We need a robot-carried C-type spot welding gun for car-body sheet, the servo kind that runs as the robot's seventh axis. Our customers build welding lines and bolt the gun into their own cells, so it has to go onto their robots and plug into their cabinets without special parts, and their fitters must be able to replace wearing parts on site. We expect about 200 a year. It should sit in the middle of the market: not the cheapest, but nobody will pay for show.

It has to give 4 kN at the tips, open 150 mm and move at 250 mm/s. Nothing may yield at 5.9 kN. The rating is 100 kVA from a 500 V, 1,000 Hz weld inverter; the servo amplifier is 400 V. The throat must clear panels 490 mm deep and 440 mm wide. Keep the gun within 1,450 mm long, 850 high and 350 wide, and under 120 kg. The robot face is ISO 9409-1-125-6-M10 and the caps are 16 mm to ISO 5821. The cell supplies 15 L/min of water at 4 bar.

There is spatter everywhere. No weld current may stray through the robot's wrist, and the electrical side has to satisfy IEC 62135-1. If power fails, the moving tip must stay put, and at switch-on the gun must know its opening without touching a panel. We have a general machine shop with sheet cutting, welding and some printing, plus the usual outside firms for castings, forgings, mouldings, plating, brazing and windings.

## Design

**What the force does to a C**

The tips push apart with 4 kN in service and 5.9 kN at worst. The throat puts the middle of the arm's upper span 610 mm above the electrode line, so the span sees 5.9 kN × 0.61 m = 3.6 kN·m. The root, 253 mm above the line, sees 1.49 kN·m. The other loads are the gun's own weight on the robot flange and the weld current. At 100 kVA and 500 V the primary takes 200 A. With 50 turns to one, that gives 10 V and 10 kA. Short pulses may reach about 16 kA.

**An arm that is also the conductor**

The arm could be steel with a separate copper bar, copper throughout, or aluminium. For equal stiffness steel weighs about the same as aluminium, but it conducts far worse and needs the extra bar and its joints. Copper of equal stiffness weighs about twice as much. I choose 6061-T6 plate, 50 mm thick and 132 mm deep in the span, and let it carry the current.

Stress in the span is 3.6 kN·m / (50 × 132² / 6) = 25 MPa. The inner corners and the bolt holes see two to three times that, still far below the 240 MPa that 6061-T6 bears. Stiffness therefore sets the size: at 4 kN the span alone opens the tips by 4,000 × 660 × 610² / (70,000 × 9.6 million) = 1.5 mm. With the legs I allow 3 mm, which the drive follows. The cooling hoses lie in grooves along the middle of the arm's depth, where bending stress is low.

**Holding a live arm in an earthed frame**

Two 15 mm side plates of 7075, 130 mm apart inside, hold the drive below, the transformer above it and the arm's root in front. A cast frame would need patterns and still need all its faces machined; at 200 a year, cut and milled plate is simpler. The plates also have spare pivot holes that this gun doesn't use.

The root is lined with phenolic laminate 2 to 3 mm thick and held by four M10 bolts in insulating sleeves. Six M8 screws in a cap press it back onto bosses on two cheeks. At 20 kN each, less the tip force, they resist at most (120 − 5.9) kN × 20 mm = 2.28 kN·m before the root tips, against 1.49. The price is 120 kN on the 40 × 48 mm where the arm bears on its liner: 63 MPa on average, and over 200 at one edge at 5.9 kN if the bolts' friction gave no help. Phenolic laminate breaks at about 250.

The slide is insulated by a cup at the push rod and a liner at the guide lug. The weld circuit is earthed only through 1 kΩ, so 10 V can drive no more than 10 mA through one spatter bridge, as long as the panel isn't earthed too.

**Fitting the drive under the transformer**

A motor beside the screw makes 83 + 64 = 147 mm, over motor housing and rod scraper, where 130 are free between the side plates. A motor behind the screw adds the motor housing's 145 mm and sticks out behind everything else. I use a frameless motor with a hollow rotor, and the ball nut draws back into it as the tips open.

- Torque at 4 kN with a 5 mm lead and 90% efficiency: 4,000 × 0.005 / (2π × 0.9) = 3.5 N·m. The motor gives 5 N·m continuously, or 5.65 kN.
- Speed: 3,000 rpm × 5 mm = 250 mm/s.
- The motor's 14 N·m peak would give about 15.8 kN, so the amplifier must limit it to 5.2 N·m, or 5.9 kN.
- The ball screw is rated at 13.5 kN. Two 7301 angular contact bearings take the thrust.

A 35 mm push rod runs in two bushes spread over 64 mm. A 16 mm guide rod, 60 mm below, stops it turning; the side force is 5.2 / 0.06 = 87 N. A 1 N·m spring-applied brake holds about 1.3 kN, against some 50 N of slide weight. A multi-turn absolute encoder keeps the position without power. Polyurethane buffers lie 2 mm beyond full opening.

**Getting 10 kA to a moving tip**

A transformer in the cabinet would need 10 kA cables through the robot's wrist, so it rides on the gun. Two water-cooled copper turns feed two disc diodes, which press on one cooled positive plate. From there a laminated strap runs to the arm. On the other side a laminated shunt of 44 × 16 mm rolls in a loop with the slide. A sliding contact would be shorter, but it would wear and collect spatter.

**Three water circuits**

A brass manifold splits the flow three ways: fixed clamp and cap; transformer and diodes; moving cap, bus bar and strap block. At 5 L/min each, water runs at 3 m/s in the 6 mm channels, and at 6.6 m/s in the 4 mm bores of the tubes that feed the caps. All of it leaves past one flow switch. Inner tubes take water right up to the caps.

**The fixed electrode**

A bent copper tube, 32 mm outside with a 12 mm bore, turns in a split brass clamp so that the tip can be aligned. Where it enters the clamp it is 65 mm above the line: 5,900 × 65 / 3,150 mm³ = 122 MPa. Half-hard drawn copper bears at least 150; the model says only "copper", so the order must name that temper. It is bent cold on a 51 mm radius, because heat would soften it.

**Hanging it on the robot**

Two bracket plates join the side plates to a channel-shaped flange. The centre of mass is about 450 mm from the flange screws, so weight alone gives about 440 N·m. Friction of the six M8 screws holds only 6 × 18 kN × 0.15 × 29.3 mm = 475 N·m. Four 8 mm dowels therefore carry the robot's accelerations. At three times the weight each takes (1,320 − 475) / (4 × 0.022) = 9,600 N, or 191 MPa in shear, at which the unhardened ISO 2338 pins may yield; hardened ones to ISO 8734 must replace them. Their holes are reamed through flange and plates together, and the three pieces stay a set.

If a spatter bridge and an earthed panel came together, weld current would return through the frame and the wrist. A 12 mm plate of glass-epoxy laminate therefore lies between flange and robot. It fits over the flange's spigot and has its own for the robot, and sleeves of the same laminate line the flange's holes for the six M10 screws and the pin. Plate and sleeves are glued to the flange, so that they can't be left out. At 25 kN each, the screws press the plate with 150,000 / 12,900 = 12 MPa. Three times the gun's weight, about 1,400 N·m at the robot's face, changes that by 1.4 million / 320,000 = 4.4 MPa at the edges, so the joint stays shut. Under the screws' washers the sleeves' heads see 25,000 / 160 = 156 MPa, and the laminate bears over 300. Six M10 × 50 screws with 20 mm washers and a 10 × 40 mm pin, all standard, are to lie in the box; the model doesn't list them yet.

**Making 200 a year**

Plates are cut to outline, then milled and drilled. Actuator housings are sawn from extruded bar and turned. The manifold, the fixed clamp and the moving holder are milled from brass, with straight drilled ways closed by plugs. Copper turns, lids, centre tap and bus bar are brazed in one run and leak-tested before potting. The signal box is printed. Motor, screw, bearings, brake, encoder, diodes, core, primary and laminated conductors are bought.

**Assembly and service**

Drive, transformer and arm are built as units and stacked on the far side plate; the near plate closes the stack. Bottom plate, drive, transformer and arm cheeks are dowelled before they are screwed. Caps and shanks sit on tapers. The shunt's upper screws have hexagon heads that a spanner reaches under the arm, so it can be changed with the arm in place.

The drive is 0.1 mm narrower than the 130 mm between the side plates; without this play its rod bushes could be reached only by taking the frame apart. With its plugs, eight screws and four dowels out, and push rod and guide rod freed from holder and lug, it slides out to the rear, and the bushes are changed on a bench. The front housing's width and both rails are held to ±0.02 mm, and bottom plate and transformer, which keep the side plates apart below and above the drive, to no less than 130, so at least 0.04 mm stays free. The screws draw each plate in by 0.05 mm, which takes under 3 kN of the 4 × 18 = 72 kN that they give. Weld power, motor power, feedback and signals each have their own connector.

**Check against the brief**

- Force 4 kN: met; 5.65 kN continuous.
- No yielding at 5.9 kN: met by calculation for the arm, and for the elbow if its tube is half-hard; the root liner and the whole gun to be tested under proof load.
- Opening 150 mm: met, 96 back and 54 forward of the middle setting.
- 250 mm/s: met at rated motor speed, with no reserve.
- 100 kVA: winding sized for it; heating to be tested.
- Throat 490 × 440 mm: met; 544 deep at the arm, and 497 wide at 490 depth.
- Size: met; about 1,296 × 771 × 305 mm over covers and screw heads.
- Under 120 kg: about 100 kg estimated; to be weighed.
- Robot face and caps: met; six M10 on a 125 mm circle with an 80 mm spigot, and 16 mm caps on 1:10 tapers.
- Customers' cabinets: standard connectors; the match with each amplifier to be tested.
- Spatter: guard, scraper and wipers to be tested.
- 15 L/min at 4 bar: pressure loss to be tested.
- Stray current: met for the wrist, which the insulating plate parts from the frame. One spatter bridge or an earthed panel lets 10 mA at most into the frame; missed for the earth leads if both come together, since weld current can then return through them and overheat them. Before release, an insulation monitor that measures while the tips are clear of the panel must block welding at the first bridge; how it measures beside the 1 kΩ, and its lead to the weld circuit, have to be worked out. The liners, the insulating plate's rim and the sleeves' ends under the flange must be kept clean. IEC 62135-1 to be tested.
- Holding without power: met with the tips open; missed at full squeeze, where the sprung arm pushes the slide back about 2 mm until the brake's 1.3 kN holds it. Before release, the brake must hold at least 4,000 × 0.005 / 2π = 3.2 N·m, which may need a larger rear housing, and the amplifier must keep up the torque from its stored charge until the brake has closed; this is to be tested.
- Opening known at switch-on: met; 150 mm is 30 turns of the encoder's 4,096.
- Site service: met for caps, shanks and shunt, and for the rod bushes with the drive slid out to a bench.
- Middle price: not costed.

The changes required before release aren't in the model yet: it still has the 1 N·m brake, the unhardened flange dowels, the phenolic root liner and the plain copper electrode parts, and it lacks the insulation monitor.

The weak spots are the root liner, which may creep; the plain copper electrode parts, whose tapers will wear sooner than a hardened alloy's; and the rear rod bush, which loses up to 13 of its 25 mm of contact at the forward stop, with the caps worn out. Before release the liner where the root bears must become glass-epoxy, and the pull that its screws keep as it creeps must be worked out; shanks, socket and electrode arm must be of CuCrZr; and the pressure on the bush's last 12 mm must be calculated.

design.py (build123d, millimetres) builds the pieces and their assembly, and ends with product, the parts list, where each made piece names the folder of its shop programs. Its other words: bodies: what moves as one, the first standing still; joins: how the copies of a body hold; joints: a tree, each at 0 in the pose drawn; stops: copies that meet at the end of a range; couples: gears, screws, belts and cables; cables: drawn only; order: each copy with the way it comes from, and how far; show: about six seconds of the product at work; stands: false if it is held, hung or bolted down; mounted: what a wall, door or bench holds; slings: cloth or cord fast to two bodies; part_of: the larger machine; carries: the load of its use; yearly: how many are made in a year; spec: the ratings, loads, sizes and flows of such a product; drives: what moves each axis; tools: tool points with their payload; unit: two parts of one bought reducer or screw; tolerances: datums, sizes and fits that matter, by piece. Part 1 of 5:

FILE: design.py
"""Robot-mounted C-type servo spot welding gun: 100 kVA, 4 kN, 150 opening.

x runs along the electrode line from the bracket's screw circle toward the fixed tip, z up from the side plates' lower edge,
y from the gun's middle plane. Frame and arm pieces have their origin there; drive pieces on the electrode line above it,
transformer pieces on the transformer's centre line; turned and bought pieces stand on their own z axis.
"""

import math
from collections import namedtuple
from functools import cache

from build123d import *


X, Y, Z = Vector(1, 0, 0), Vector(0, 1, 0), Vector(0, 0, 1)
NEAR, FAR = -1, 1
SIDES = (NEAR, FAR)
UP = (Align.CENTER, Align.CENTER, Align.MIN)
DOWN = (Align.CENTER, Align.CENTER, Align.MAX)
CUT = Mode.SUBTRACT

# ---- Main sizes
AXIS_Z = 95  # electrode line
MOVING_TIP, FIXED_TIP = 605, 659
OPENING = 150
CLOSE = FIXED_TIP - MOVING_TIP
RETRACT = OPENING - CLOSE
OVERRUN = 2  # from the rated opening to the rear stop
SPARE = 13  # from closing to the forward stop: 3 as the arm springs, 10 as the caps wear
BUFFER_GIVE = 3  # room for either stop's buffer to give
TIP_FORCE, BODY_FORCE = 4000, 5900  # N: rated, and what the body must bear
LEAD = 5  # of the ball screw

# ---- Frame. Outlines are (x, z, corner radius)
PLATE_T = 15
INNER = 65  # half the room between the side plates
OUTER = INNER + PLATE_T
FRAME_TOP = 403
NOSE_X = 250
SIDE_OUTLINE = [(-110, FRAME_TOP, 3), (233, FRAME_TOP, 3), (233, 292, 20), (NOSE_X, 268, 3), (NOSE_X, 220, 6), (233, 199, 20), (183, 85, 147),
                (92, 52, 30), (52, 0, 4), (-58, 0, 4), (-58, 67, 10), (-46, 84, 12), (-46, 190, 12), (-110, 275, 10)]
UPPER_WINDOW = [(5, 309, 14), (24, 340, 22), (70, 343, 70), (118, 323, 12), (149, 263, 16), (58, 263, 14)]
LOWER_WINDOW = [(28, 166, 12), (66, 206, 14), (129, 206, 14), (162, 173, 10), (122, 120, 80), (48, 106, 16), (28, 134, 20)]
SCISSOR_PIVOT, SCISSOR_PIVOT_D = (207, 243), 46  # spare holes: nothing on this gun uses them
SCISSOR_HOLES = [(173, 243), (218, 276), (218, 210), (-47, 29), (43, 29)]
TRUNNION, TRUNNION_D, TRUNNION_PCD = (-8, 61), 21, 30
BOTTOM_X = (-58, 52)
BOTTOM_SCREWS = [(x, PLATE_T / 2) for x in (-47, -2, 43)]
BOTTOM_DOWELS = [(x, PLATE_T / 2) for x in (-24.5, 20.5)]
DRIVE_SCREWS = [(x, z) for x in (-33, 17) for z in (81, 121)]
DRIVE_DOWELS = [(x, 101) for x in (-33, 17)]
DOWEL_GRIP = 0.02  # of the side plate on its dowels
SLIP_HOLE = {6: 6.02, 8: 8.03}  # for m6 dowels in the piece that doesn't grip them: the room takes up the error in a pair's distance
TRANSFORMER_SCREWS = [(-66, z) for z in (265, 310, 375)]
TOP_X = (-130, -60)
TOP_SCREWS = [(x, s * (INNER + PLATE_T / 2)) for x in (-100, -70) for s in SIDES]
GUARD_T, GUARD_SCREW_Z = 3, 254
GUARD_LINE = [(255, 209), (269, 226), (NOSE_X + GUARD_T / 2, 231), (NOSE_X + GUARD_T / 2, 268), (276, 291), (288, 322), (278, 340)]
GUARD_BEND = 4.5
STRIP_Z, STRIP_T = (236, 264), 8

# ---- Bracket and robot flange
PIVOT = (0, 234)
PIVOT_BORE, PIVOT_PCD = 36, 84
SPACER_D, SPACER_T = 110, 12
BRACKET_R = 59
BRACKET_IN = OUTER + SPACER_T
BRACKET_OUT = BRACKET_IN + PLATE_T
FLANGE_AT, FLANGE_ANGLE = (-266, 553), 32  # middle of the flange's face
FLANGE_HALF, FLANGE_WEB = 138, 20
FLANGE_CHEEK = [(-70, 0), (70, 0), (70, -35), (53, -52), (-53, -52), (-70, -35)]
FLANGE_SCREWS = [(u, -38) for u in (-44, 0, 44)]
FLANGE_DOWELS = [(u, -38) for u in (-22, 22)]
ROBOT_PCD, ROBOT_SPIGOT, ROBOT_SPIGOT_H, ROBOT_BORE = 125, 80, 5, 40  # ISO 9409-1-125-6-M10
INSULATION_D, INSULATION_T, PIN_SLEEVE_D = 160, 12, 16  # between flange and robot
LEAD_IN = 1  # chamfer of forks and spigots

# ---- Signal box, in the flange's directions
BOX_AT = (3, -113)
BOX_W, BOX_L, BOX_H, BOX_WALL = 44, 90, 49, 3
COVER_T, COVER_R, COVER_FOOT, COVER_PLAY = 1, 1.5, 13, 0.6
BOX_LUGS = [(s * 26.5, v) for s in SIDES for v in (-20, 20)]
COVER_SCREWS = [(u, s * 54.5) for u in (-12, 12) for s in SIDES]
BOX_ENTRY, BOX_ENTRY_D = (0, 32), 14
GLAND_H, GLAND_THREAD, GLAND_HOLES = 21, 6, [(a * 2, b * 2) for a in SIDES for b in SIDES]
BOX_SOCKET = (0, 33)  # along the box, and height
SIGNAL_BOARD, SIGNAL_BOARD_AT, SIGNAL_BOARD_Z = (35, 64), (0, -9), 11
SIGNAL_BOARD_HOLES = [(u, v) for u in (-13.5, 13.5) for v in (-28, 28)]
SIGNAL_INPUTS, SIGNAL_OUTPUT = [(-5, 21), (5, 21), (-5, 12), (5, 12)], (11, -8)  # plugs on the board
BOARD_T = 1.6

# ---- C-arm
ARM_HALF, ARM_BACK, ARM_FRONT, ROOT_Z = 25, 152, 254, 293
TONGUE_HALF, TONGUE_Z = 16, (256, 329)
ROOT_MID = (ROOT_Z + FRAME_TOP) / 2
ROOT_HALF, ROOT_FACED = 24, ((115, 270), (ROOT_Z - 10, FRAME_TOP + 3))  # the root is milled to its thickness over this x and z
HEEL_X, NOTCH_X, NOTCH_HALF, NOTCH_R = 125, 166, 26, 6  # the notch's floor is the backstop that the arm cap presses on
HEEL = [(HEEL_X, FRAME_TOP, 3), (HEEL_X, ROOT_MID + NOTCH_HALF, 3), (NOTCH_X, ROOT_MID + NOTCH_HALF, NOTCH_R), (NOTCH_X, ROOT_MID - NOTCH_HALF, NOTCH_R),
        (HEEL_X, ROOT_MID - NOTCH_HALF, 3), (HEEL_X, ROOT_Z, 3)]
ARM_OUTLINE = [(ARM_FRONT, ROOT_Z, 3), (ARM_FRONT, 445, 60), (308, 639, 42), (797, 639, 50), (795, TONGUE_Z[0], 3), (884, TONGUE_Z[0], 3),
               (992, 771, 155), (179, 771, 155), (ARM_BACK, 510, 100), (ARM_BACK, FRAME_TOP, NOTCH_R), *HEEL]
ROOT_BOLTS = [(x, ROOT_MID + s * 42) for x in (139, 199) for s in SIDES]
ROOT_DOWELS = [(169, ROOT_MID + s * 45) for s in SIDES]
ROOT_WINDOW, ROOT_WINDOW_D = (179, ROOT_MID), 72
LINER_T, ARM_LINER_T, SLEEVE_D = 2, 3, 14
CHEEK_IN = ROOT_HALF + ARM_LINER_T
CHEEK_X = (126, 234)
SQUARE_X, SQUARE_HALF, SQUARE_T = (128, 233), 51, 4
CAP_X, CAP_Z, CAP_HALF = (243, 275), (297, FRAME_TOP), 48
CAP_SCREWS = [(s * 37, ROOT_MID + dz) for s in SIDES for dz in (-34, 0, 34)]
HOSE_D, HOSE_BORE = 10, 6.5
RIB_X, RIB_W, RIB_OUT, RIB_EDGE, RIB_PORT_Y = 839, 22, 48, 5, 35
GROOVE = [(215, 521), (243, 705, 85), (895, 705, 88), (RIB_X, 403, 200), (RIB_X, 372)]
GROOVE_W = HOSE_D - 0.4  # grips the hose
JUNCTION_ENDS, JUNCTION_W, JUNCTION_SCREW = (-32, 18), 18, -20
JUNCTION_POCKET, POCKET_DEPTH = (-37, 47), 14
CLIP_AT, CLIP_PITCH, CLIP_T = (851, 468), 28, 1.5

# ---- Fixed clamp and electrode
CLAMP_X, CLAMP_Z, CLAMP_HALF = (790, 886), (222, 325), 30
CLAMP_FOOT, NECK_X, NECK_HALF, EAR_HALF, FORK_FLOOR = 160, 832, 22, 11, 252
FORK_HALF = TONGUE_HALF + 0.05
EAR_OUTLINE = [(853, CLAMP_FOOT, 8), (855, 202, 8), (874, CLAMP_Z[0], 6)]
CLAMP_SCREWS = [(x, z) for x in (812, 867) for z in (270, 312)]
CLAMP_DOWELS = [(x, 291) for x in (812, 867)]
EAR_SCREWS, EAR_JACK = [(842, 170), (842, 192)], (842, 181)
SLIT_W, SLIT_SAW_D, SLIT_SAW_AT = 2, 125, (866, 150)
ELBOW_X, ELBOW_D, ELBOW_BORE, ELBOW_TOP, ELBOW_END = 812, 32, 12, 214, 756
ELBOW_R = 51
CHAMBER_D, CHANNEL_D, SEAT_D, SEAT_L, SEAT_BORE = 16, 6, 14, 7, 4.9  # water ways
CLAMP_SUPPLY_Z, CLAMP_RETURN_Z = 243, 230
SOCKET_D, SOCKET_L, SOCKET_SPIGOT_L = 28, 19, 14
ELBOW_MOUTH_D, ELBOW_SINK = 20.5, 22  # the seat of the socket's O-ring, clear of the tap, and its lead-in
CAP_D, CAP_L, CAP_TAPER, CAP_SEAT, CAP_FACE = 16, 22, 12, 8, 6  # ISO 5821 cap for 4 kN, taper 1:10
TAPER, TAPER_GRIP = 0.1, 0.03
FIXED_SHANK_D, FIXED_TAIL, SHANK_BORE, FIXED_FLATS, FIXED_FLATS_L = 16, 18, 7, 14, 12
INNER_TUBE_D, INNER_TUBE_BORE, FLARE_D, FLARE_T = 5, 4, 8, 0.5

# ---- Moving holder and electrode; heights from the electrode line
HOLDER_BACK, HOLDER_END, HOLDER_HALF, HOLDER_TOP, HOLDER_FOOT = 190, 381, 22, 58, -30
PAD_END, FOOT_END = 238, 252
NOSE_PROFILE = [(88, PAD_END), (2 * HOLDER_HALF, 286), (34, HOLDER_END)]  # (diameter, x)
THROAT_R = 5
CUP_D, CUP_WALL, CUP_DEPTH, CUP_GAP = 26, 2, 28, 0.5  # its floor takes the thrust and its rim stands free
HOLDER_SLIT_X, HOLDER_SLIT_W = HOLDER_BACK + CUP_DEPTH, 3
PINCH_SCREWS = [(x, -21) for x in (197, 209)]
HOLDER_SUPPLY, HOLDER_RETURN_X = (230, 31), 244
HOLDER_SEAT_X, CLAMP_SEAT_Z = (HOLDER_SUPPLY[0] + HOLDER_RETURN_X - SEAT_L) / 2, (CLAMP_SUPPLY_Z + CLAMP_RETURN_Z - SEAT_L) / 2
ELECTRODE_D, ELECTRODE_END, COLLAR_D, COLLAR_L, ELECTRODE_THREAD, ELECTRODE_TAIL = 26, 502, 30, 7, 23, 41
SEAL_LEAD_IN = 4  # length of the cone that leads the electrode's O-ring into its bore
MOVING_SHANK_D, MOVING_TAIL_D, MOVING_TAIL, SHANK_FLATS, SHANK_FLATS_L = 19, 16, 20, 17, 31
GUIDE_D, GUIDE_DROP, GUIDE_STUD = 16, 60, 36
STUD_FLATS, STUD_FLATS_L = 9, 6  # hold the rod while its nut is tightened
LUG_X, LUG_T, LUG_FLANGE, LUG_HALF, LUG_FOOT = (215, 246), 9, 6, 20, -77
LUG_LINER_X, LUG_LINER_T = (211, 251), 3
LUG_SCREWS = [(237, s * 13) for s in SIDES]
BUFFER_D, BUFFER_L, BUFFERS = 12, 10, [(s * 13, -43.5) for s in SIDES]  # the rear stop: the lug meets them
BUFFER_GRIP = 0.5  # of their pockets on them
GUIDE_BLOCK_X, GUIDE_BLOCK_HALF, GUIDE_BLOCK_FOOT = (7, LUG_X[0] - RETRACT - OVERRUN - BUFFER_GIVE), 25, -73
STOP_RING_D, STOP_RING_L = 24, 6  # the forward stop: on the guide rod's tail, it meets the block
GUIDE_BACK = GUIDE_BLOCK_X[0] - CLOSE - SPARE - STOP_RING_L
GUIDE_SCREWS = [(x, s * 17) for x in (20, 62) for s in SIDES]
GUIDE_BUSH_D, GUIDE_BUSH_L, GUIDE_WIPER = 18, 20, (22, 4)
GUIDE_BUSHES = (GUIDE_BLOCK_X[0], GUIDE_BLOCK_X[1] - GUIDE_WIPER[1] - GUIDE_BUSH_L)

# ---- Actuator
BODY_HALF, BODY_CHAMFER, FRONT_CHAMFER = 42, 5, 3
MOTOR_HALF = BODY_HALF - 0.5  # left as extruded, and so clear of the rails
CAP_BACK, REAR_BACK, MOTOR_BACK, MOTOR_FRONT, BODY_FRONT = -258, -226, -159, -14, 86
BODY_FOOT, REAR_TOP, MOTOR_TOP, FRONT_H = -42, 53, 48, 35
END_CAP_SIDE, END_CAP_EDGE = [(23, -34), (38, -19), (38, 29), (18, 49)], 7
SPIGOT_L, SPIGOT_PLAY = 7, 0.05
REAR_SCREWS = [(s * 35, z) for s in SIDES for z in (-33, 41)]
TIE_STUDS = [(a * 34, b * 27) for a in SIDES for b in SIDES]
END_CAP_SCREWS = [(s * y, z) for s in SIDES for y, z in ((26, -24), (22, 34))]
RAIL_X, RAIL_Z, RAIL_T, RAIL_PAD = (-229, BODY_FRONT), (-32, 38), 12, (-45, 29, -26)
RAIL_FRONT_SCREWS = [(76, s * 17) for s in SIDES]
DRIVE_PLAY = 0.05  # on each side, so that the drive slides out to the rear; its screws draw the side plates in
RAIL_REAR_SCREWS, RAIL_SPOT = [(-218, z) for z in (-12, 26)], 1.5
CONNECTORS = [(-117, s * 23) for s in SIDES]
STATOR_D, STATOR_BORE, STATOR_FRONT, STACK, END_TURNS, AIR_GAP = 70, 51, -30, 72, 6, 0.6
REAR_CHAMBER_D, FRONT_CHAMBER_D = 76, 66
ROTOR_D, ROTOR_BORE, ROTOR_FLOOR = 42, 36, -140
THRUST_D, THRUST_BORE, THRUST_W = 37, 12, 12  # bearing 7301 B
THRUST_FRONT = MOTOR_BACK + SPIGOT_L
THRUST_BACK = THRUST_FRONT - 2 * THRUST_W
RADIAL_D, RADIAL_BORE, RADIAL_W = 52, 40, 7  # bearing 6808
RETAINER_D, RETAINER_T, RETAINER_PCD, RETAINER_SINK = 60, 4, 48, 9
REAR_NOSE = THRUST_FRONT - 0.3  # short of the bearings, so that the retainer clamps them at any width
BRAKE_FACE, BRAKE_ROOM_D = THRUST_BACK - 7, 62
BRAKE_D, BRAKE_L, BRAKE_PCD, BRAKE_PLATE_T, BRAKE_DISC = 56, 29, 48, 3, 5
BRAKE_BACK = BRAKE_FACE - BRAKE_PLATE_T - BRAKE_L
CABLE_WAYS, CABLE_WAY_D = [(s * 15, -26.5) for s in SIDES], 10  # they pass the leads with their plugs on
MOTOR_EARTH, MOTOR_EARTH_SINK = (-10, 34), 8
SCREW_D, TAIL_D, TAIL_END = 16, 8, -226
NUT_D, NUT_L, NUT_NOSE = 28, 30, 10
ROD_D, ROD_PLAY, ROD_BACK = 35, 0.04, ROTOR_FLOOR + BUFFER_GIVE + OVERRUN + RETRACT
SCREW_TIP = ROD_BACK + NUT_L + NUT_NOSE + CLOSE + SPARE + BUFFER_GIVE + 1
ROD_BUSH_D, ROD_BUSH_L, WIPER_D, WIPER_W = 39, 25, 45, 7
ROD_BUSHES = [ROD_BACK + CLOSE, BODY_FRONT - WIPER_W - ROD_BUSH_L]  # with the tips closed, the rod still fills both
STEADY_L, STEADY_FLOOR = 9, 3
BREATHER_X = -4
STUD_LENGTH, STUD_SPACER = 135, (6.4, 14, 14)
SCRAPER_D, SCRAPER_T, SCRAPER_PCD = 64, 1.5, 55
ROTOR_KEY_X, BRAKE_KEY_X = (THRUST_FRONT + ROTOR_FLOOR) / 2, BRAKE_FACE - 8
ENCODER_D, ENCODER_L, ENCODER_EAR, ENCODER_HUB_D, ENCODER_HUB_FLOOR = 37, 18, 4, 14, 3
BRAKE_SOCKET, ENCODER_SOCKET, PLUG_L, PLUG_SEAT = (0, -23), (-12.5, 0), 10, 6
CAP_ROOM_D, CAP_ROOM_FLOOR = 58, CAP_BACK + END_CAP_EDGE

# ---- Transformer
TRANSFORMER_Z = 320
POT_X, POT_HALF = (-232, -24), 73
FRAME_T, FRAME_HALF = 12, 64
FRAME_SLOTS, FRAME_SLOT_END, FRAME_ROW = (7.5, 46), -85, 55
TIE_X = (-186, -82)
TRANSFORMER_DOWELS = [(TRANSFORMER_SCREWS[0][0], TRANSFORMER_Z + s * 32) for s in SIDES]
CORE_X, CORE_LEG, CORE_WINDOW = (-178, -90), 13, (77, 38)
CORE_HALF, CORE_PAD = CORE_WINDOW[0] / 2 + CORE_LEG, (80, 100)
COIL_X, COIL_HALF, COIL_W = (-216, -52), 49, 37.5
COIL_HOLE_X, COIL_HOLE_HALF = (CORE_X[0] - 5, CORE_X[1] + 5), CORE_LEG + 2
SECONDARY_BACK, SECONDARY_Y, SECONDARY_LID_T = -212, (14, 26), 2
SECONDARY_OUT = SECONDARY_Y[1] + SECONDARY_LID_T
BARRIER_T, BARRIER_GAP = 1, 0.5  # between primary and secondary: a sheet, and room for the resin
BARRIER_X, BARRIER_LAP = (COIL_X[0] - 1, COIL_X[1] + 2), 1.7  # it stands out past the copper all round
TAP_X, TAP_WEB, TAP_SLOT = (-48, -28), 11, 4
TAP_MID, TAP_PORT_Z = sum(TAP_X) / 2, 14
RECTIFIER_X = (-20, 66)
PASS_Z, WAY_W, WAY_DEPTH, WAY_LEG_Z, WAY_BACK = 12, 7, 8, 32, -197  # the water way in a secondary: three passes behind the diode, then round the core
WATER_WAY = [(56, -PASS_Z), (-12, -PASS_Z, PASS_Z / 2), (-12, 0, PASS_Z / 2), (56, 0, PASS_Z / 2), (56, PASS_Z, PASS_Z / 2), (-16, PASS_Z, 8), (-16, WAY_LEG_Z, 8),
             (WAY_BACK, WAY_LEG_Z, 10), (WAY_BACK, -WAY_LEG_Z, 10), (TAP_MID, -WAY_LEG_Z, 8), (TAP_MID, -TAP_PORT_Z)]
DIODE_X, DIODE_D, DIODE_T = 24, 53, 5
DIODE_BOLTS = [(DIODE_X + a * 26, b * 26) for a in SIDES for b in SIDES]
DIODE_SLEEVE_D, DIODE_CLAMP_HALF, DIODE_CLAMP_T = 11, 35, 12
PLUS_HALF, PLUS_H, PLUS_NECK, PLUS_TOP = 10, 52, (-14, 22), 68
PLUS_BORE, PLUS_LINK_X = 8, -13
BLOCK_X, BLOCK_HALF, BLOCK_H, BLOCK_LINK_X = (RECTIFIER_X[1], 90), 36, 56, 78
PORT_Y, BLOCK_SCREW_ROW = sum(SECONDARY_Y) / 2, 41
SECONDARY_PORTS, PLUS_PORTS = [(s * PORT_Y, s * PASS_Z) for s in SIDES], [(0, s * PASS_Z) for s in SIDES]
BLOCK_PORTS = [SECONDARY_PORTS[0], PLUS_PORTS[0]]  # inlet and outlet
BLOCK_SCREWS = [(y, s * BLOCK_SCREW_ROW) for y in (-PORT_Y, 0, PORT_Y) for s in SIDES]
BLOCK_SCREW_X, LIMITER_D, LIMITER_HEAD = BLOCK_X[1] - 6.5, 9, 1.5  # the screws bear on steel sleeves, so the acetal doesn't creep
SECONDARY_SEAL, PLUS_SEAL, FACE_SEAL = (7, 2), (9, 2), 1.5  # O-rings' bore and cord, and the depth of their seats
TERMINAL_X, TERMINAL_T = (-22, 22), 16
TERMINAL_SCREWS = [(x, 0) for x in (-5, 13)]
BUS_X, BUS_HALF, BUS_Z, BUS_PAD = (TAP_X[0], 196), 25, (-73, -57), 156
BUS_PORT = (119, -65)
RESISTOR_X, RESISTOR_L, RESISTOR_W, RESISTOR_EAR, RESISTOR_PIN = -30, 27, 14, 2, 10
RESISTOR_HOLES = [(s * 18.3 / 2, s * 19.8 / 2) for s in SIDES]
BUS_BOND = (14, 0)
DIODE_SWITCH_X, WINDING_SWITCH = 46, (-46, -33)
CASE_BACK, CASE_WALL, CASE_FLOOR, LID_T = -284, (12, 9), 7, 3
GASKET_T, GASKET_GAP = 1, 0.8  # as cut, and as squeezed
BOND_SCREW = (58, -15)
CASE_BOND, FRAME_BOND, LID_BOND = (-258, -30), (-160, -FRAME_ROW), (-30, 48)  # on the far side, on the far side, and in lid and floor
LID_SCREWS = [(a * 48, b * 68.5) for a in SIDES for b in SIDES]
CASE_SCREWS = [(a * (INNER - FRAME_T / 2), b * FRAME_ROW) for a in SIDES for b in SIDES]
POWER_X, POWER_PINS = -257, [(5, 8), (5, -8), (-9, 0)]
PRIMARY_POSTS, EARTH_SCREW = [(30, s * 14) for s in SIDES], (30, -48)

# ---- Laminated conductors
STRAP_T, STRAP_HALF, STRAP_R, STRAP_START, STRAP_TOP = 20, 25, 42, -24, 500
STRAP_Z = TRANSFORMER_Z + PLUS_TOP + TERMINAL_T
STRAP_BLOCK_X, STRAP_BLOCK_Z, STRAP_BLOCK_SINK = (123, ARM_BACK), (FRAME_TOP + NOTCH_R + 1, STRAP_TOP), 11
STRAP_FOOT_X, STRAP_HEAD_Z, STRAP_PITCH, BLOCK_SCREW_Z, STRAP_PORT = -4, 475, 28, 425, (137, 491)
SHUNT_T, SHUNT_LOOP_X, SHUNT_PITCH = 16, 121, 24
SHUNT_TOP, SHUNT_FOOT = TRANSFORMER_Z + BUS_Z[0] - 2, AXIS_Z + HOLDER_TOP
SHUNT_UPPER_X, SHUNT_LOWER_X = 176, 218
PRESSURE_L, PRESSURE_T, NUT_PLATE_T = 40, 5, 10

# ---- Water manifold
MANIFOLD_X, MANIFOLD_Z, GALLERY_Z = (-125, -75), (FRAME_TOP + PLATE_T, 460), 440
MANIFOLD_MID = sum(MANIFOLD_X) / 2
BRANCH_Y, SUPPLY_Y, RETURN_Y = (64, 46, 28), -37, 0  # all the water leaves past the flow switch
MANIFOLD_SCREWS = [(MANIFOLD_MID + a * 17, b * 55) for a in SIDES for b in SIDES]
ELBOW_RISE, ELBOW_REACH, STRAIGHT_REACH, HOSE_GRIP = 13, 24, 22, 15

# ---- Threads as (diameter, pitch, tap drill)
M3, M4, M5, M6, M8, M10 = (3, 0.5, 2.5), (4, 0.7, 3.3), (5, 0.8, 4.2), (6, 1, 5), (8, 1.25, 6.8), (10, 1.5, 8.5)
M12 = (12, 1.75, 10.2)
M8F, M16F, M20F, M24F, M32F = (8, 1, 7), (16, 1.5, 14.5), (20, 1.5, 18.5), (24, 1.5, 22.5), (32, 1.5, 30.5)
G1_8, G1_4, G3_8 = (9.73, 0.907, 8.8), (13.16, 1.337, 11.8), (16.66, 1.337, 15.5)  # ISO 228

Stage = namedtuple("Stage", "tool d depth through pitch", defaults=(False, 0))


def drilled(d, depth, through=False):
    return (Stage("drill", d, depth, through),)


def sunk(d, depth):
    """A counterbore with a flat floor."""
    return (Stage("sink", d, depth),)


def reamed(d, depth, through=False):
    return (Stage("drill", round(d - (0.2 if d < 13 else 0.5), 1), depth if through else depth + 2, through), Stage("ream", d, depth, through))


def chamber(seat, depth):
    """A water chamber. It is wide as far as its tube seat, which so is pressed over its own length only."""
    return (Stage("sink", CHAMBER_D - 0.5, seat), Stage("drill", SEAT_D - 0.5, depth), Stage("ream", SEAT_D, seat + SEAT_L))


def tapped(thread, depth, through=False, core=None, flat=False):
    d, pitch, tap_drill = thread
    return (Stage("sink" if flat else "drill", tap_drill, core or (depth if through else depth + math.ceil(2.5 * pitch)), through), Stage("tap", d, depth, through, pitch))


PORT = tapped(G1_8, 9)


def drill(hole, way, spots):
    """Cuts a hole into the piece in hand at each spot, along way."""
    add([on(spot, way) * Solid.make_cylinder(stage.d / 2, stage.depth) for spot in spots for stage in hole], mode=CUT)


def on(point, way, x_dir=None):
    """The place at a point whose z axis lies along way."""
    return Plane(origin=point, z_dir=way, x_dir=x_dir).location


def at_x(x, points):
    return [(x, y, z) for y, z in points]


def at_y(y, points):
    return [(x, y, z) for x, z in points]


def at_z(z, points):
    return [(x, y, z) for x, y in points]


def circle_of(count, pcd, start=0, centre=(0, 0)):
    turns = [math.radians(start + 360 * k / count) for k in range(count)]
    return [(centre[0] + pcd / 2 * math.cos(a), centre[1] + pcd / 2 * math.sin(a)) for a in turns]


def heading(degrees):
    """A direction in the gun's plane, from +x toward +z."""
    return Vector(math.cos(math.radians(degrees)), 0, math.sin(math.radians(degrees)))


def on_flange(points, centre=(0, 0)):
    """Points given along and square to the robot's face, as x and z of the gun."""
    along, square = heading(FLANGE_ANGLE), heading(FLANGE_ANGLE + 90)
    spots = [along * (u + centre[0]) + square * (w + centre[1]) for u, w in points]
    return [(FLANGE_AT[0] + p.X, FLANGE_AT[1] + p.Z) for p in spots]


def box(across, up, radius=0):
    return [(across[0], up[0], radius), (across[1], up[0], radius), (across[1], up[1], radius), (across[0], up[1], radius)]


def both(half):
    return (-half, half)


def symmetric(right):
    return right + [(-y, z) for y, z in right[::-1]]


def octagon(half, up, corner):
    return symmetric([(half - corner, up[0]), (half, up[0] + corner), (half, up[1] - corner), (half - corner, up[1])])


def fork_gap(half, floor, mouth):
    """The room between a fork's cheeks, with a lead-in at its mouth."""
    return symmetric([(half, floor), (half, mouth - math.copysign(LEAD_IN, mouth - floor)), (half + LEAD_IN, mouth)])


def bent_line(corners, closed=False):
    """Straights through a list of (point, radius), with an arc at each corner that has a radius."""
    spots, runs = [Vector(point) for point, radius in corners], []
    for k, spot in enumerate(spots):
        radius = corners[k][1]
        if radius:
            back, ahead = (spots[k - 1] - spot).normalized(), (spots[(k + 1) % len(spots)] - spot).normalized()
            half = math.radians(back.get_angle(ahead)) / 2
            crown = spot + (back + ahead).normalized() * (radius / math.sin(half) - radius)
            runs.append([spot + back * (radius / math.tan(half)), crown, spot + ahead * (radius / math.tan(half))])
        else:
            runs.append([spot])
    edges = []
    for run, following in zip(runs, runs[1:] + [runs[0] if closed else None]):
        if len(run) == 3:
            edges.append(Edge.make_three_point_arc(*run))
        if following and (following[0] - run[-1]).length > 1e-6:
            edges.append(Edge.make_line(run[-1], following[0]))
    return Wire(edges)


def rounded_line(points, closed=False):
    return bent_line([(p[:2], p[2] if len(p) > 2 else 0) for p in points], closed)


def side_view(points, y=0):
    return Plane.XZ.offset(-y) * Face(rounded_line(points, closed=True))


def end_view(points, x=0):
    return Plane.YZ.offset(x) * Face(rounded_line(points, closed=True))


def top_view(points, z=0):
    return Plane.XY.offset(z) * Face(rounded_line(points, closed=True))


def band(points, width, aside=0):
    """The outline of a strip of that width along a line of (x, z, radius), or beside it."""
    spots = [Vector(*p[:2]) for p in points]
    ways = [(b - a).normalized() for a, b in zip(spots, spots[1:])]
    edges = {1: [], -1: []}
    for point, spot, before, after in zip(points, spots, ways[:1] + ways, ways + ways[-1:]):
        mitre = Z.cross(before + after) / (1 + before.dot(after))
        turn = math.copysign(1, before.cross(after).Z)
        for hand, edge in edges.items():
            left = aside + hand * width / 2
            corner = spot + mitre * left
            edge.append((corner.X, corner.Y, point[2] - turn * left if len(point) > 2 else 0))
    return edges[1] + edges[-1][::-1]


def chamfered(points):
    """A lathe profile of (diameter, length, chamfer), with the chamfers worked in."""
    out = []
    for k, (d, z, *edge) in enumerate(points):
        if not edge:
            out.append((d, z))
            continue
        for other in (points[k - 1], points[(k + 1) % len(points)]):
            way = Vector((other[0] - d) / 2, other[1] - z).normalized() * edge[0]
            out.append((d + 2 * way.X, z + way.Y))
    return out


def half_section(points, plane=Plane.ZX):
    """The face that a lathe profile encloses, about z; about x on Plane.XY."""
    return plane * Face(Wire.make_polygon([(z, d / 2) for d, z in chamfered(points)]))


def ring(bore, outside, length, edge=0.3):
    return [(bore, 0, edge), (outside, 0, edge), (outside, length, edge), (bore, length, edge)]


def hexagon(flats, z=0):
    return top_view(circle_of(6, flats / math.cos(math.radians(30))), z)


PIVOT_SCREWS = circle_of(6, PIVOT_PCD, 0, PIVOT)
PIVOT_DOWELS = circle_of(2, PIVOT_PCD, 90, PIVOT)
ROBOT_SCREWS, ROBOT_PIN = circle_of(6, ROBOT_PCD, 30), circle_of(1, ROBOT_PCD, 60)
GROOVE_ANGLE = math.degrees(math.atan2(GROOVE[1][1] - GROOVE[0][1], GROOVE[1][0] - GROOVE[0][0]))
CLIP_SCREWS = [(CLIP_AT[0] + s * CLIP_PITCH / 2, CLIP_AT[1]) for s in SIDES]
STRAP_PAIR, SHUNT_PAIR = both(STRAP_PITCH / 2), both(SHUNT_PITCH / 2)
BRAKE_SCREWS = circle_of(3, BRAKE_PCD, 90)
RETAINER_SCREWS = circle_of(4, RETAINER_PCD, 0)
SCRAPER_SCREWS = circle_of(4, SCRAPER_PCD, 0)


def along_groove(distance, across=0):
    spot = heading(GROOVE_ANGLE) * distance + heading(GROOVE_ANGLE + 90) * across
    return (GROOVE[0][0] + spot.X, GROOVE[0][1] + spot.Z)


# ======================================================================== Frame

def make_side_plate():
    with BuildPart() as plate:
        extrude(side_view(SIDE_OUTLINE), PLATE_T, dir=Y)
        for window in (UPPER_WINDOW, LOWER_WINDOW):
            extrude(side_view(window), PLATE_T, dir=Y, mode=CUT)
        with BuildSketch(Plane.XZ):
            for centre, d in ((ROOT_WINDOW, ROOT_WINDOW_D), (SCISSOR_PIVOT, SCISSOR_PIVOT_D), (PIVOT, PIVOT_BORE), (TRUNNION, TRUNNION_D)):
                with Locations(centre):
                    Circle(d / 2)
        extrude(amount=-PLATE_T, mode=CUT)
        drill(drilled(11, PLATE_T, True), Y, at_y(0, ROOT_BOLTS))
        drill(drilled(9, PLATE_T, True), Y, at_y(0, BOTTOM_SCREWS + DRIVE_SCREWS + TRANSFORMER_SCREWS))
        drill(drilled(6.8, PLATE_T, True), Y, at_y(0, SCISSOR_HOLES))
        drill(drilled(4.2, PLATE_T, True), Y, at_y(0, circle_of(8, TRUNNION_PCD, 0, TRUNNION)))
        drill(tapped(M8, PLATE_T, True), Y, at_y(0, PIVOT_SCREWS))
        drill(reamed(6 - DOWEL_GRIP, PLATE_T, True), Y, at_y(0, BOTTOM_DOWELS + DRIVE_DOWELS + TRANSFORMER_DOWELS))
        drill(reamed(8 - DOWEL_GRIP, PLATE_T, True), Y, at_y(0, PIVOT_DOWELS + ROOT_DOWELS))
        drill(tapped(M6, 14), -Z, [(x, PLATE_T / 2, FRAME_TOP) for x, y in TOP_SCREWS if y > 0])
        drill(tapped(M6, 12), -X, [(NOSE_X, PLATE_T / 2, GUARD_SCREW_Z)])
    return plate.part


def make_bottom_plate():
    with BuildPart() as plate:
        extrude(top_view(box(BOTTOM_X, both(INNER), 2)), PLATE_T, dir=Z)
        extrude(top_view(box((BOTTOM_X[0] + 22, BOTTOM_X[1] - 22), both(36), 12)), PLATE_T, dir=Z, mode=CUT)
        for s in SIDES:
            drill(tapped(M8, 18), -s * Y, at_y(s * INNER, BOTTOM_SCREWS))
            drill(reamed(SLIP_HOLE[6], 14), -s * Y, at_y(s * INNER, BOTTOM_DOWELS))
    return plate.part


def make_top_plate():
    with BuildPart() as plate:
        extrude(top_view(box(TOP_X, both(OUTER), 3)), PLATE_T, dir=Z)
        drill(sunk(11, 6.5) + drilled(6.6, PLATE_T, True), -Z, at_z(PLATE_T, TOP_SCREWS))
        drill(tapped(M6, PLATE_T, True), -Z, at_z(PLATE_T, MANIFOLD_SCREWS))
    return plate.part


def make_bracket_spacer():
    with BuildPart() as spacer:
        Cylinder(SPACER_D / 2, SPACER_T, align=UP)
        Hole(PIVOT_BORE / 2)
        drill(drilled(9, SPACER_T, True), -Z, at_z(SPACER_T, circle_of(6, PIVOT_PCD)))
        drill(reamed(SLIP_HOLE[8], SPACER_T, True), -Z, at_z(SPACER_T, circle_of(2, PIVOT_PCD, 90)))
    return spacer.part


def make_bracket_plate():
    (head,) = on_flange(FLANGE_SCREWS[1:2])
    with BuildPart() as plate:
        with BuildSketch(Plane.XZ) as shape:
            SlotArc(Edge.make_line(PIVOT, head), 2 * BRACKET_R)
            Polygon(*on_flange([(-90, -FLANGE_WEB), (90, -FLANGE_WEB), (90, 60), (-90, 60)]), align=None, mode=CUT)  # it seats under the flange's web
            with Locations(PIVOT):
                Circle(PIVOT_BORE / 2, mode=CUT)
        extrude(amount=-PLATE_T)
        drill(drilled(9, PLATE_T, True), Y, at_y(0, PIVOT_SCREWS))
        drill(drilled(14, PLATE_T, True), Y, at_y(0, TRANSFORMER_SCREWS))  # key access
        drill(tapped(M16F, PLATE_T, True), Y, at_y(0, on_flange([BOX_ENTRY], BOX_AT)))  # the signal cables' gland
        drill(tapped(M8, PLATE_T, True), Y, at_y(0, on_flange(FLANGE_SCREWS)))
        drill(tapped(M4, PLATE_T, True), Y, at_y(0, on_flange(BOX_LUGS + COVER_SCREWS, BOX_AT)))
        drill(reamed(SLIP_HOLE[8], PLATE_T, True), Y, at_y(0, PIVOT_DOWELS))
        drill(reamed(8, PLATE_T, True), Y, at_y(0, on_flange(FLANGE_DOWELS)))
    return plate.part


def make_robot_flange():
    cheek = FLANGE_HALF - BRACKET_OUT
    with BuildPart() as flange:
        extrude(side_view(FLANGE_CHEEK), FLANGE_HALF, dir=Y, both=True)
        extrude(end_view(fork_gap(BRACKET_OUT, -FLANGE_WEB, FLANGE_CHEEK[3][1])), 80, dir=X, both=True, mode=CUT)
        Cylinder(ROBOT_SPIGOT / 2 - 0.02, ROBOT_SPIGOT_H, align=UP)  # ISO 9409-1-125-6-M10, centring 80 h8
        chamfer(flange.edges().group_by(Axis.Z)[-1], LEAD_IN)
        Hole(ROBOT_BORE / 2)
        drill(drilled(SLEEVE_D, FLANGE_WEB, True), -Z, at_z(0, ROBOT_SCREWS))
        drill(reamed(PIN_SLEEVE_D, FLANGE_WEB, True), -Z, at_z(0, ROBOT_PIN))
        for s in SIDES:
            drill(drilled(9, cheek, True), -s * Y, at_y(s * FLANGE_HALF, FLANGE_SCREWS))
            drill(reamed(8, cheek, True), -s * Y, at_y(s * FLANGE_HALF, FLANGE_DOWELS))
    return flange.part


def make_insulating_plate():
    """It parts the flange from the robot, and centres one on the other."""
    with BuildPart() as plate:
        Cylinder(INSULATION_D / 2, INSULATION_T, align=UP)
        Cylinder(ROBOT_SPIGOT / 2 - 0.02, INSULATION_T + ROBOT_SPIGOT_H, align=UP)
        chamfer(plate.edges().group_by(Axis.Z)[-1], LEAD_IN)
        Hole(ROBOT_BORE / 2)
        drill((Stage("bore", ROBOT_SPIGOT, ROBOT_SPIGOT_H + 0.5),), Z, [(0, 0, 0)])
        drill(drilled(11, INSULATION_T, True), Z, at_z(0, ROBOT_SCREWS))
        drill(drilled(10.5, INSULATION_T, True), Z, at_z(0, ROBOT_PIN))
    return plate.part


def make_flange_sleeve():
    with BuildPart() as sleeve:  # insulates a screw of the robot's, and its head
        revolve(half_section(bored_through([(SLEEVE_D - 0.2, 0.3 - FLANGE_WEB, 0.3), (SLEEVE_D - 0.2, 0), (24, 0), (24, 3, 0.3)], 10.5)))
    return sleeve.part


def make_pin_sleeve():
    with BuildPart() as sleeve:
        revolve(half_section(ring(10, PIN_SLEEVE_D - 0.05, FLANGE_WEB)))
    return sleeve.part


def guard_line():
    return [GUARD_LINE[0], *[(x, z, GUARD_BEND) for x, z in GUARD_LINE[1:-1]], GUARD_LINE[-1]]


def make_spatter_guard():
    with BuildPart() as guard:
        extrude(side_view(band(guard_line(), GUARD_T)), OUTER, dir=Y, both=True)
        drill(drilled(6.6, GUARD_T, True), X, [(NOSE_X, s * (INNER + PLATE_T / 2), GUARD_SCREW_Z) for s in SIDES])
    return guard.part


def make_guard_strip():
    with BuildPart() as strip:
        extrude(end_view(box(both(OUTER), STRIP_Z, 2)), STRIP_T, dir=X)
        drill(drilled(6.6, STRIP_T, True), -X, [(STRIP_T, s * (INNER + PLATE_T / 2), GUARD_SCREW_Z) for s in SIDES])
    return strip.part


def make_signal_box():
    board_posts = [(u + SIGNAL_BOARD_AT[0], v + SIGNAL_BOARD_AT[1]) for u, v in SIGNAL_BOARD_HOLES]
    with BuildPart() as case:
        extrude(top_view(box(both(BOX_W / 2), both(BOX_L / 2), 2)), BOX_H, dir=Z)
        chamfer(case.edges().group_by(Axis.Z)[-1], 1.2)  # clears the cover's bends
        extrude(top_view(box(both(BOX_LUGS[-1][0] + 6), both(BOX_LUGS[-1][1] + 7), 3)), BOX_WALL, dir=Z)
        extrude(top_view(box(both(BOX_W / 2 - BOX_WALL), both(BOX_L / 2 - BOX_WALL), 1), BOX_WALL), BOX_H, dir=Z, mode=CUT)
        with Locations(*board_posts):
            Cylinder(3.5, SIGNAL_BOARD_Z, align=UP)
        drill(drilled(2.3, 9), -Z, at_z(SIGNAL_BOARD_Z, board_posts))
        drill(drilled(4.5, BOX_WALL, True), Z, at_z(0, BOX_LUGS))
        drill(drilled(BOX_ENTRY_D, BOX_WALL, True), Z, at_z(0, [BOX_ENTRY]))
        drill(drilled(16.4, BOX_WALL, True), X, at_x(-BOX_W / 2, [BOX_SOCKET]))
    return case.part


def cover_line():
    wall, top, bend = BOX_L / 2 + COVER_PLAY + COVER_T / 2, BOX_H + COVER_T / 2, COVER_R + COVER_T / 2
    end = wall + COVER_T / 2 + COVER_FOOT
    return [(-end, COVER_T / 2), (-wall, COVER_T / 2, bend), (-wall, top, bend), (wall, top, bend), (wall, COVER_T / 2, bend), (end, COVER_T / 2)]


def make_signal_cover():
    with BuildPart() as cover:
        extrude(end_view(band(cover_line(), COVER_T)), BOX_W / 2, dir=X, both=True)
        drill(drilled(4.5, COVER_T, True), Z, at_z(0, COVER_SCREWS))
    return cover.part


def make_signal_board():
    with BuildPart() as board:
        extrude(top_view(box(both(SIGNAL_BOARD[0] / 2), both(SIGNAL_BOARD[1] / 2))), BOARD_T, dir=Z)
        drill(drilled(3.2, BOARD_T, True), Z, at_z(0, SIGNAL_BOARD_HOLES))
    return board.part


def make_manifold():
    top = MANIFOLD_Z[1]
    with BuildPart() as block:
        extrude(top_view(box(MANIFOLD_X, both(OUTER), 2), MANIFOLD_Z[0]), top - MANIFOLD_Z[0], dir=Z)
        for s, length, main in ((NEAR, 58, SUPPLY_Y), (FAR, 88, RETURN_Y)):  # supply gallery in the near half, return in the far half
            drill(tapped(G1_4, 12, core=length), -s * Y, [(MANIFOLD_MID, s * OUTER, GALLERY_Z)])
            drill(PORT + drilled(CHANNEL_D, top - GALLERY_Z), -Z, [(MANIFOLD_MID, s * y, top) for y in BRANCH_Y])
            drill(tapped(G3_8, 11) + drilled(10.5, MANIFOLD_MID - MANIFOLD_X[0]), X, [(MANIFOLD_X[0], main, GALLERY_Z)])
        drill(tapped(G1_4, 11, core=top - GALLERY_Z), -Z, [(MANIFOLD_MID, RETURN_Y, top)])  # flow switch
        drill(sunk(11, 9) + drilled(6.6, top - MANIFOLD_Z[0], True), -Z, at_z(top, MANIFOLD_SCREWS))
    return block.part


# ======================================================================== Fixed arm

def make_c_arm():
    pocket = [(*along_groove(JUNCTION_POCKET[end], s * (JUNCTION_W / 2 + 2)), 5.5) for end, s in ((0, NEAR), (1, NEAR), (1, FAR), (0, FAR))]
    web = 2 * (ARM_HALF - POCKET_DEPTH)
    with BuildPart() as arm:
        extrude(side_view(ARM_OUTLINE), ARM_HALF, dir=Y, both=True)
        for s in SIDES:
            extrude(side_view(box((780, 910), (TONGUE_Z[0] - 1, TONGUE_Z[1])), s * TONGUE_HALF), ARM_HALF, dir=s * Y, mode=CUT)
            extrude(side_view(box(*ROOT_FACED), s * ROOT_HALF), ARM_HALF, dir=s * Y, mode=CUT)
            extrude(Plane.XZ.offset(-s * ARM_HALF) * Face(rounded_line(GROOVE).offset_2d(GROOVE_W / 2)), HOSE_D, dir=-s * Y, mode=CUT)
            extrude(side_view(pocket, s * ARM_HALF), POCKET_DEPTH, dir=-s * Y, mode=CUT)
            drill(tapped(M4, 10), -s * Y, at_y(s * ARM_HALF, CLIP_SCREWS))
        drill(tapped(M6, web, True), Y, at_y(-web / 2, [along_groove(JUNCTION_SCREW)]))
        drill(drilled(SLEEVE_D, 2 * ROOT_HALF, True), Y, at_y(-ROOT_HALF, ROOT_BOLTS))
        drill(drilled(11, 2 * TONGUE_HALF, True), Y, at_y(-TONGUE_HALF, CLAMP_SCREWS))
        drill(reamed(8, 2 * TONGUE_HALF, True), Y, at_y(-TONGUE_HALF, CLAMP_DOWELS))
        drill(tapped(M8, 19), X, [(ARM_BACK, y, z) for y in STRAP_PAIR for z in (BLOCK_SCREW_Z, STRAP_HEAD_Z)])
    return arm.part


def make_arm_cheek():
    """Its boss reaches into the heel's notch, and takes the pull of the arm cap's screws."""
    thick = INNER - CHEEK_IN
    boss = box((CHEEK_X[0], NOTCH_X - ARM_LINER_T), both(NOTCH_HALF - ARM_LINER_T), NOTCH_R - ARM_LINER_T)
    with BuildPart() as cheek:
        extrude(side_view(box(CHEEK_X, both(FRAME_TOP - ROOT_MID), 3)), thick, dir=Y)
        extrude(side_view(boss), CHEEK_IN - 0.5, dir=-Y)
        drill(drilled(11, thick, True), Y, [(x, 0, z - ROOT_MID) for x, z in ROOT_BOLTS])
        drill(reamed(SLIP_HOLE[8], 16), -Y, [(x, thick, z - ROOT_MID) for x, z in ROOT_DOWELS])
        drill(tapped(M8, 21), -X, [(CHEEK_X[1], y - CHEEK_IN, z - ROOT_MID) for y, z in CAP_SCREWS if y > 0])
    return cheek.part


def make_arm_liner():
    with BuildPart() as liner:
        extrude(side_view([(ARM_FRONT, ROOT_Z, 3), (ARM_FRONT, FRAME_TOP, 3), *HEEL]), ARM_LINER_T, dir=Y)
        drill(drilled(SLEEVE_D, ARM_LINER_T, True), Y, at_y(0, ROOT_BOLTS))
    return liner.part


def make_cap_liner():
    with BuildPart() as liner:
        extrude(end_view(box(both(CHEEK_IN - 0.2), CAP_Z, 2)), LINER_T, dir=X)
    return liner.part


def make_notch_liner():
    with BuildPart() as liner:
        extrude(end_view(box(both(CHEEK_IN - 0.2), both(NOTCH_HALF - NOTCH_R), 2)), ARM_LINER_T, dir=X)
    return liner.part


ROOT_SLEEVE = ring(10.5, SLEEVE_D - 0.2, 2 * CHEEK_IN - 0.6)


def make_root_sleeve():
    with BuildPart() as sleeve:
        revolve(half_section(ROOT_SLEEVE))
    return sleeve.part


def make_square_plate():
    with BuildPart() as plate:
        extrude(side_view(box(SQUARE_X, (ROOT_MID - SQUARE_HALF, ROOT_MID + SQUARE_HALF), 4)), SQUARE_T, dir=Y)
        drill(drilled(ROOT_WINDOW_D, SQUARE_T, True), Y, at_y(0, [ROOT_WINDOW]))
        drill(drilled(10.5, SQUARE_T, True), Y, at_y(0, ROOT_BOLTS))
    return plate.part


def make_arm_cap():
    with BuildPart() as cap:
        extrude(end_view(box(both(CAP_HALF), CAP_Z, 3), CAP_X[0]), CAP_X[1] - CAP_X[0], dir=X)
        extrude(top_view(box((CAP_X[0], ARM_FRONT + LINER_T), both(CHEEK_IN + 0.2)), CAP_Z[0]), CAP_Z[1] - CAP_Z[0], dir=Z, mode=CUT)
        drill(sunk(14, 9) + drilled(9, CAP_X[1] - CAP_X[0], True), -X, at_x(CAP_X[1], CAP_SCREWS))
    return cap.part


def make_hose_junction():
    with BuildPart() as block:
        extrude(top_view(box(JUNCTION_ENDS, both(JUNCTION_W / 2), 2)), JUNCTION_W, dir=Z)
        drill(PORT, -Z, [(0, 0, JUNCTION_W)])
        drill(PORT + drilled(CHANNEL_D, JUNCTION_ENDS[1]), -X, [(JUNCTION_ENDS[1], 0, JUNCTION_W / 2)])
        drill(sunk(11, 6.5) + drilled(6.6, JUNCTION_W, True), -Z, [(JUNCTION_SCREW, 0, JUNCTION_W)])
    return block.part


def make_hose_clip():
    with BuildPart() as clip:
        with BuildSketch():
            SlotCenterToCenter(CLIP_PITCH, 10)
            with GridLocations(CLIP_PITCH, 0, 2, 1):
                Circle(4.5 / 2, mode=CUT)
        extrude(amount=CLIP_T)
    return clip.part

def make_fixed_clamp():
    (left, right), (low, top) = CLAMP_X, CLAMP_Z
    shoulder = [(right, low, 4), (right, top, 8), (left, top, 3)]
    cheek = CLAMP_HALF - TONGUE_HALF
    with BuildPart() as clamp:
        extrude(side_view([(left, low), *shoulder]), CLAMP_HALF, dir=Y, both=True)
        extrude(side_view([(left, CLAMP_FOOT, 3), (NECK_X, CLAMP_FOOT), (NECK_X, low, 5.5), *shoulder]), NECK_HALF, dir=Y, both=True)
        extrude(side_view([(left, CLAMP_FOOT, 3), *EAR_OUTLINE, *shoulder]), EAR_HALF, dir=Y, both=True)
        extrude(top_view([(RIB_X + x, y) for x, y in octagon(RIB_W / 2, both(RIB_OUT), RIB_EDGE)], low), top - low, dir=Z)  # ribs for the water ways
        extrude(end_view(fork_gap(FORK_HALF, FORK_FLOOR, top), left), right - left, dir=X, mode=CUT)
        with Locations(on((SLIT_SAW_AT[0], 0, SLIT_SAW_AT[1]), Y)):
            Cylinder(SLIT_SAW_D / 2, SLIT_W, mode=CUT)
        bore = ELBOW_TOP - CLAMP_FOOT
        drill((Stage("bore", ELBOW_D + 0.05, bore),) + sunk(24, bore + 1.5) + chamber(CLAMP_SEAT_Z - CLAMP_FOOT, CLAMP_SUPPLY_Z + 4 - CLAMP_FOOT), Z, [(ELBOW_X, 0, CLAMP_FOOT)])
        for s, z in ((NEAR, CLAMP_SUPPLY_Z), (FAR, CLAMP_RETURN_Z)):  # down the rib, across to the middle, along to the chamber
            drill(tapped(G1_8, 9, core=top - z + 2), -Z, [(RIB_X, s * RIB_PORT_Y, top)])
            drill(tapped(M8F, 10, core=RIB_OUT + 2), -s * Y, [(RIB_X, s * RIB_OUT, z)])
            drill(tapped(M8F, 10, core=right - ELBOW_X - 3), -X, [(right, 0, z)])
        drill(tapped(M10, cheek, True), Y, at_y(-CLAMP_HALF, CLAMP_SCREWS))
        drill(drilled(11, cheek, True), -Y, at_y(CLAMP_HALF, CLAMP_SCREWS))
        drill(reamed(8, 2 * CLAMP_HALF, True), Y, at_y(-CLAMP_HALF, CLAMP_DOWELS))
        drill(tapped(M6, EAR_HALF - SLIT_W / 2, True), Y, at_y(-EAR_HALF, EAR_SCREWS))
        drill(drilled(6, 2 * EAR_HALF, True), Y, at_y(-EAR_HALF, [EAR_JACK]))
        drill(drilled(6.6, EAR_HALF - SLIT_W / 2, True), -Y, at_y(EAR_HALF, EAR_SCREWS))
    return clamp.part


def elbow_path(top, end):
    return Plane.XZ * rounded_line([(ELBOW_X, top), (ELBOW_X, AXIS_Z, ELBOW_R), (end, AXIS_Z)])


def groove(root, start, width, plane=Plane.ZX):
    return half_section([(root, start), (root + 8, start), (root + 8, start + width), (root, start + width)], plane)


RELIEF_D, RELIEF_W = 17.6, 3  # of a thread M20 x 1.5


def make_fixed_elbow():
    """Bent cold and never heated, so it keeps the strength of drawn tube."""
    core, screw = socket_hole = tapped(M20F, SOCKET_SPIGOT_L + 1)
    with BuildPart() as elbow:
        with BuildSketch(Plane(origin=(ELBOW_X, 0, ELBOW_TOP))):
            Circle(ELBOW_D / 2)
            Circle(ELBOW_BORE / 2, mode=CUT)
        sweep(path=elbow_path(ELBOW_TOP, ELBOW_END))
        drill(drilled(ELBOW_MOUTH_D, RELIEF_W + 1) + socket_hole, X, [(ELBOW_END, 0, AXIS_Z)])  # the socket's O-ring seals in the plain mouth
        with Locations(on((ELBOW_END, 0, AXIS_Z), X)):
            Cone(ELBOW_SINK / 2, ELBOW_MOUTH_D / 2, (ELBOW_SINK - ELBOW_MOUTH_D) / 2, align=UP, mode=CUT)
        with Locations(on((ELBOW_END + core.depth, 0, AXIS_Z), X)):
            Cone(core.d / 2, 0, 0.3 * core.d, align=UP, mode=CUT)  # the drill's point
    return elbow.part


SOCKET_OUTSIDE = [(M20F[0], -SOCKET_SPIGOT_L, 1), (M20F[0], 0), (SOCKET_D, 0, 0.3), (SOCKET_D, SOCKET_L, 2)]
SOCKET_INSIDE = [(FIXED_SHANK_D - TAPER_GRIP, SOCKET_L), (FIXED_SHANK_D - TAPER_GRIP - 21 * TAPER, SOCKET_L - 21), (11, SOCKET_L - 21), (11, -SOCKET_SPIGOT_L)]
SOCKET_GROOVE = (RELIEF_D, -RELIEF_W, RELIEF_W)  # the thread's relief holds the O-ring
SOCKET_FLATS, SOCKET_FLATS_L = 24, 11


def make_shank_socket():
    with BuildPart() as socket:
        revolve(half_section(SOCKET_OUTSIDE + SOCKET_INSIDE))
        revolve(groove(*SOCKET_GROOVE), mode=CUT)
        with Locations(*[(0, s * (SOCKET_FLATS / 2 + 5), 0) for s in SIDES]):
            Box(SOCKET_D, 10, SOCKET_FLATS_L, align=UP, mode=CUT)
    return socket.part


def cap_seat(z):
    """The neck and the ISO 5821 taper that a cap sits on, from a shoulder at z."""
    return [(CAP_TAPER, z), (CAP_TAPER, z + 2), (CAP_TAPER - CAP_SEAT * TAPER, z + 2 + CAP_SEAT, 0.3)]


FIXED_SHANK_L = ELBOW_END - SOCKET_L - (FIXED_TIP + CAP_L) - 2
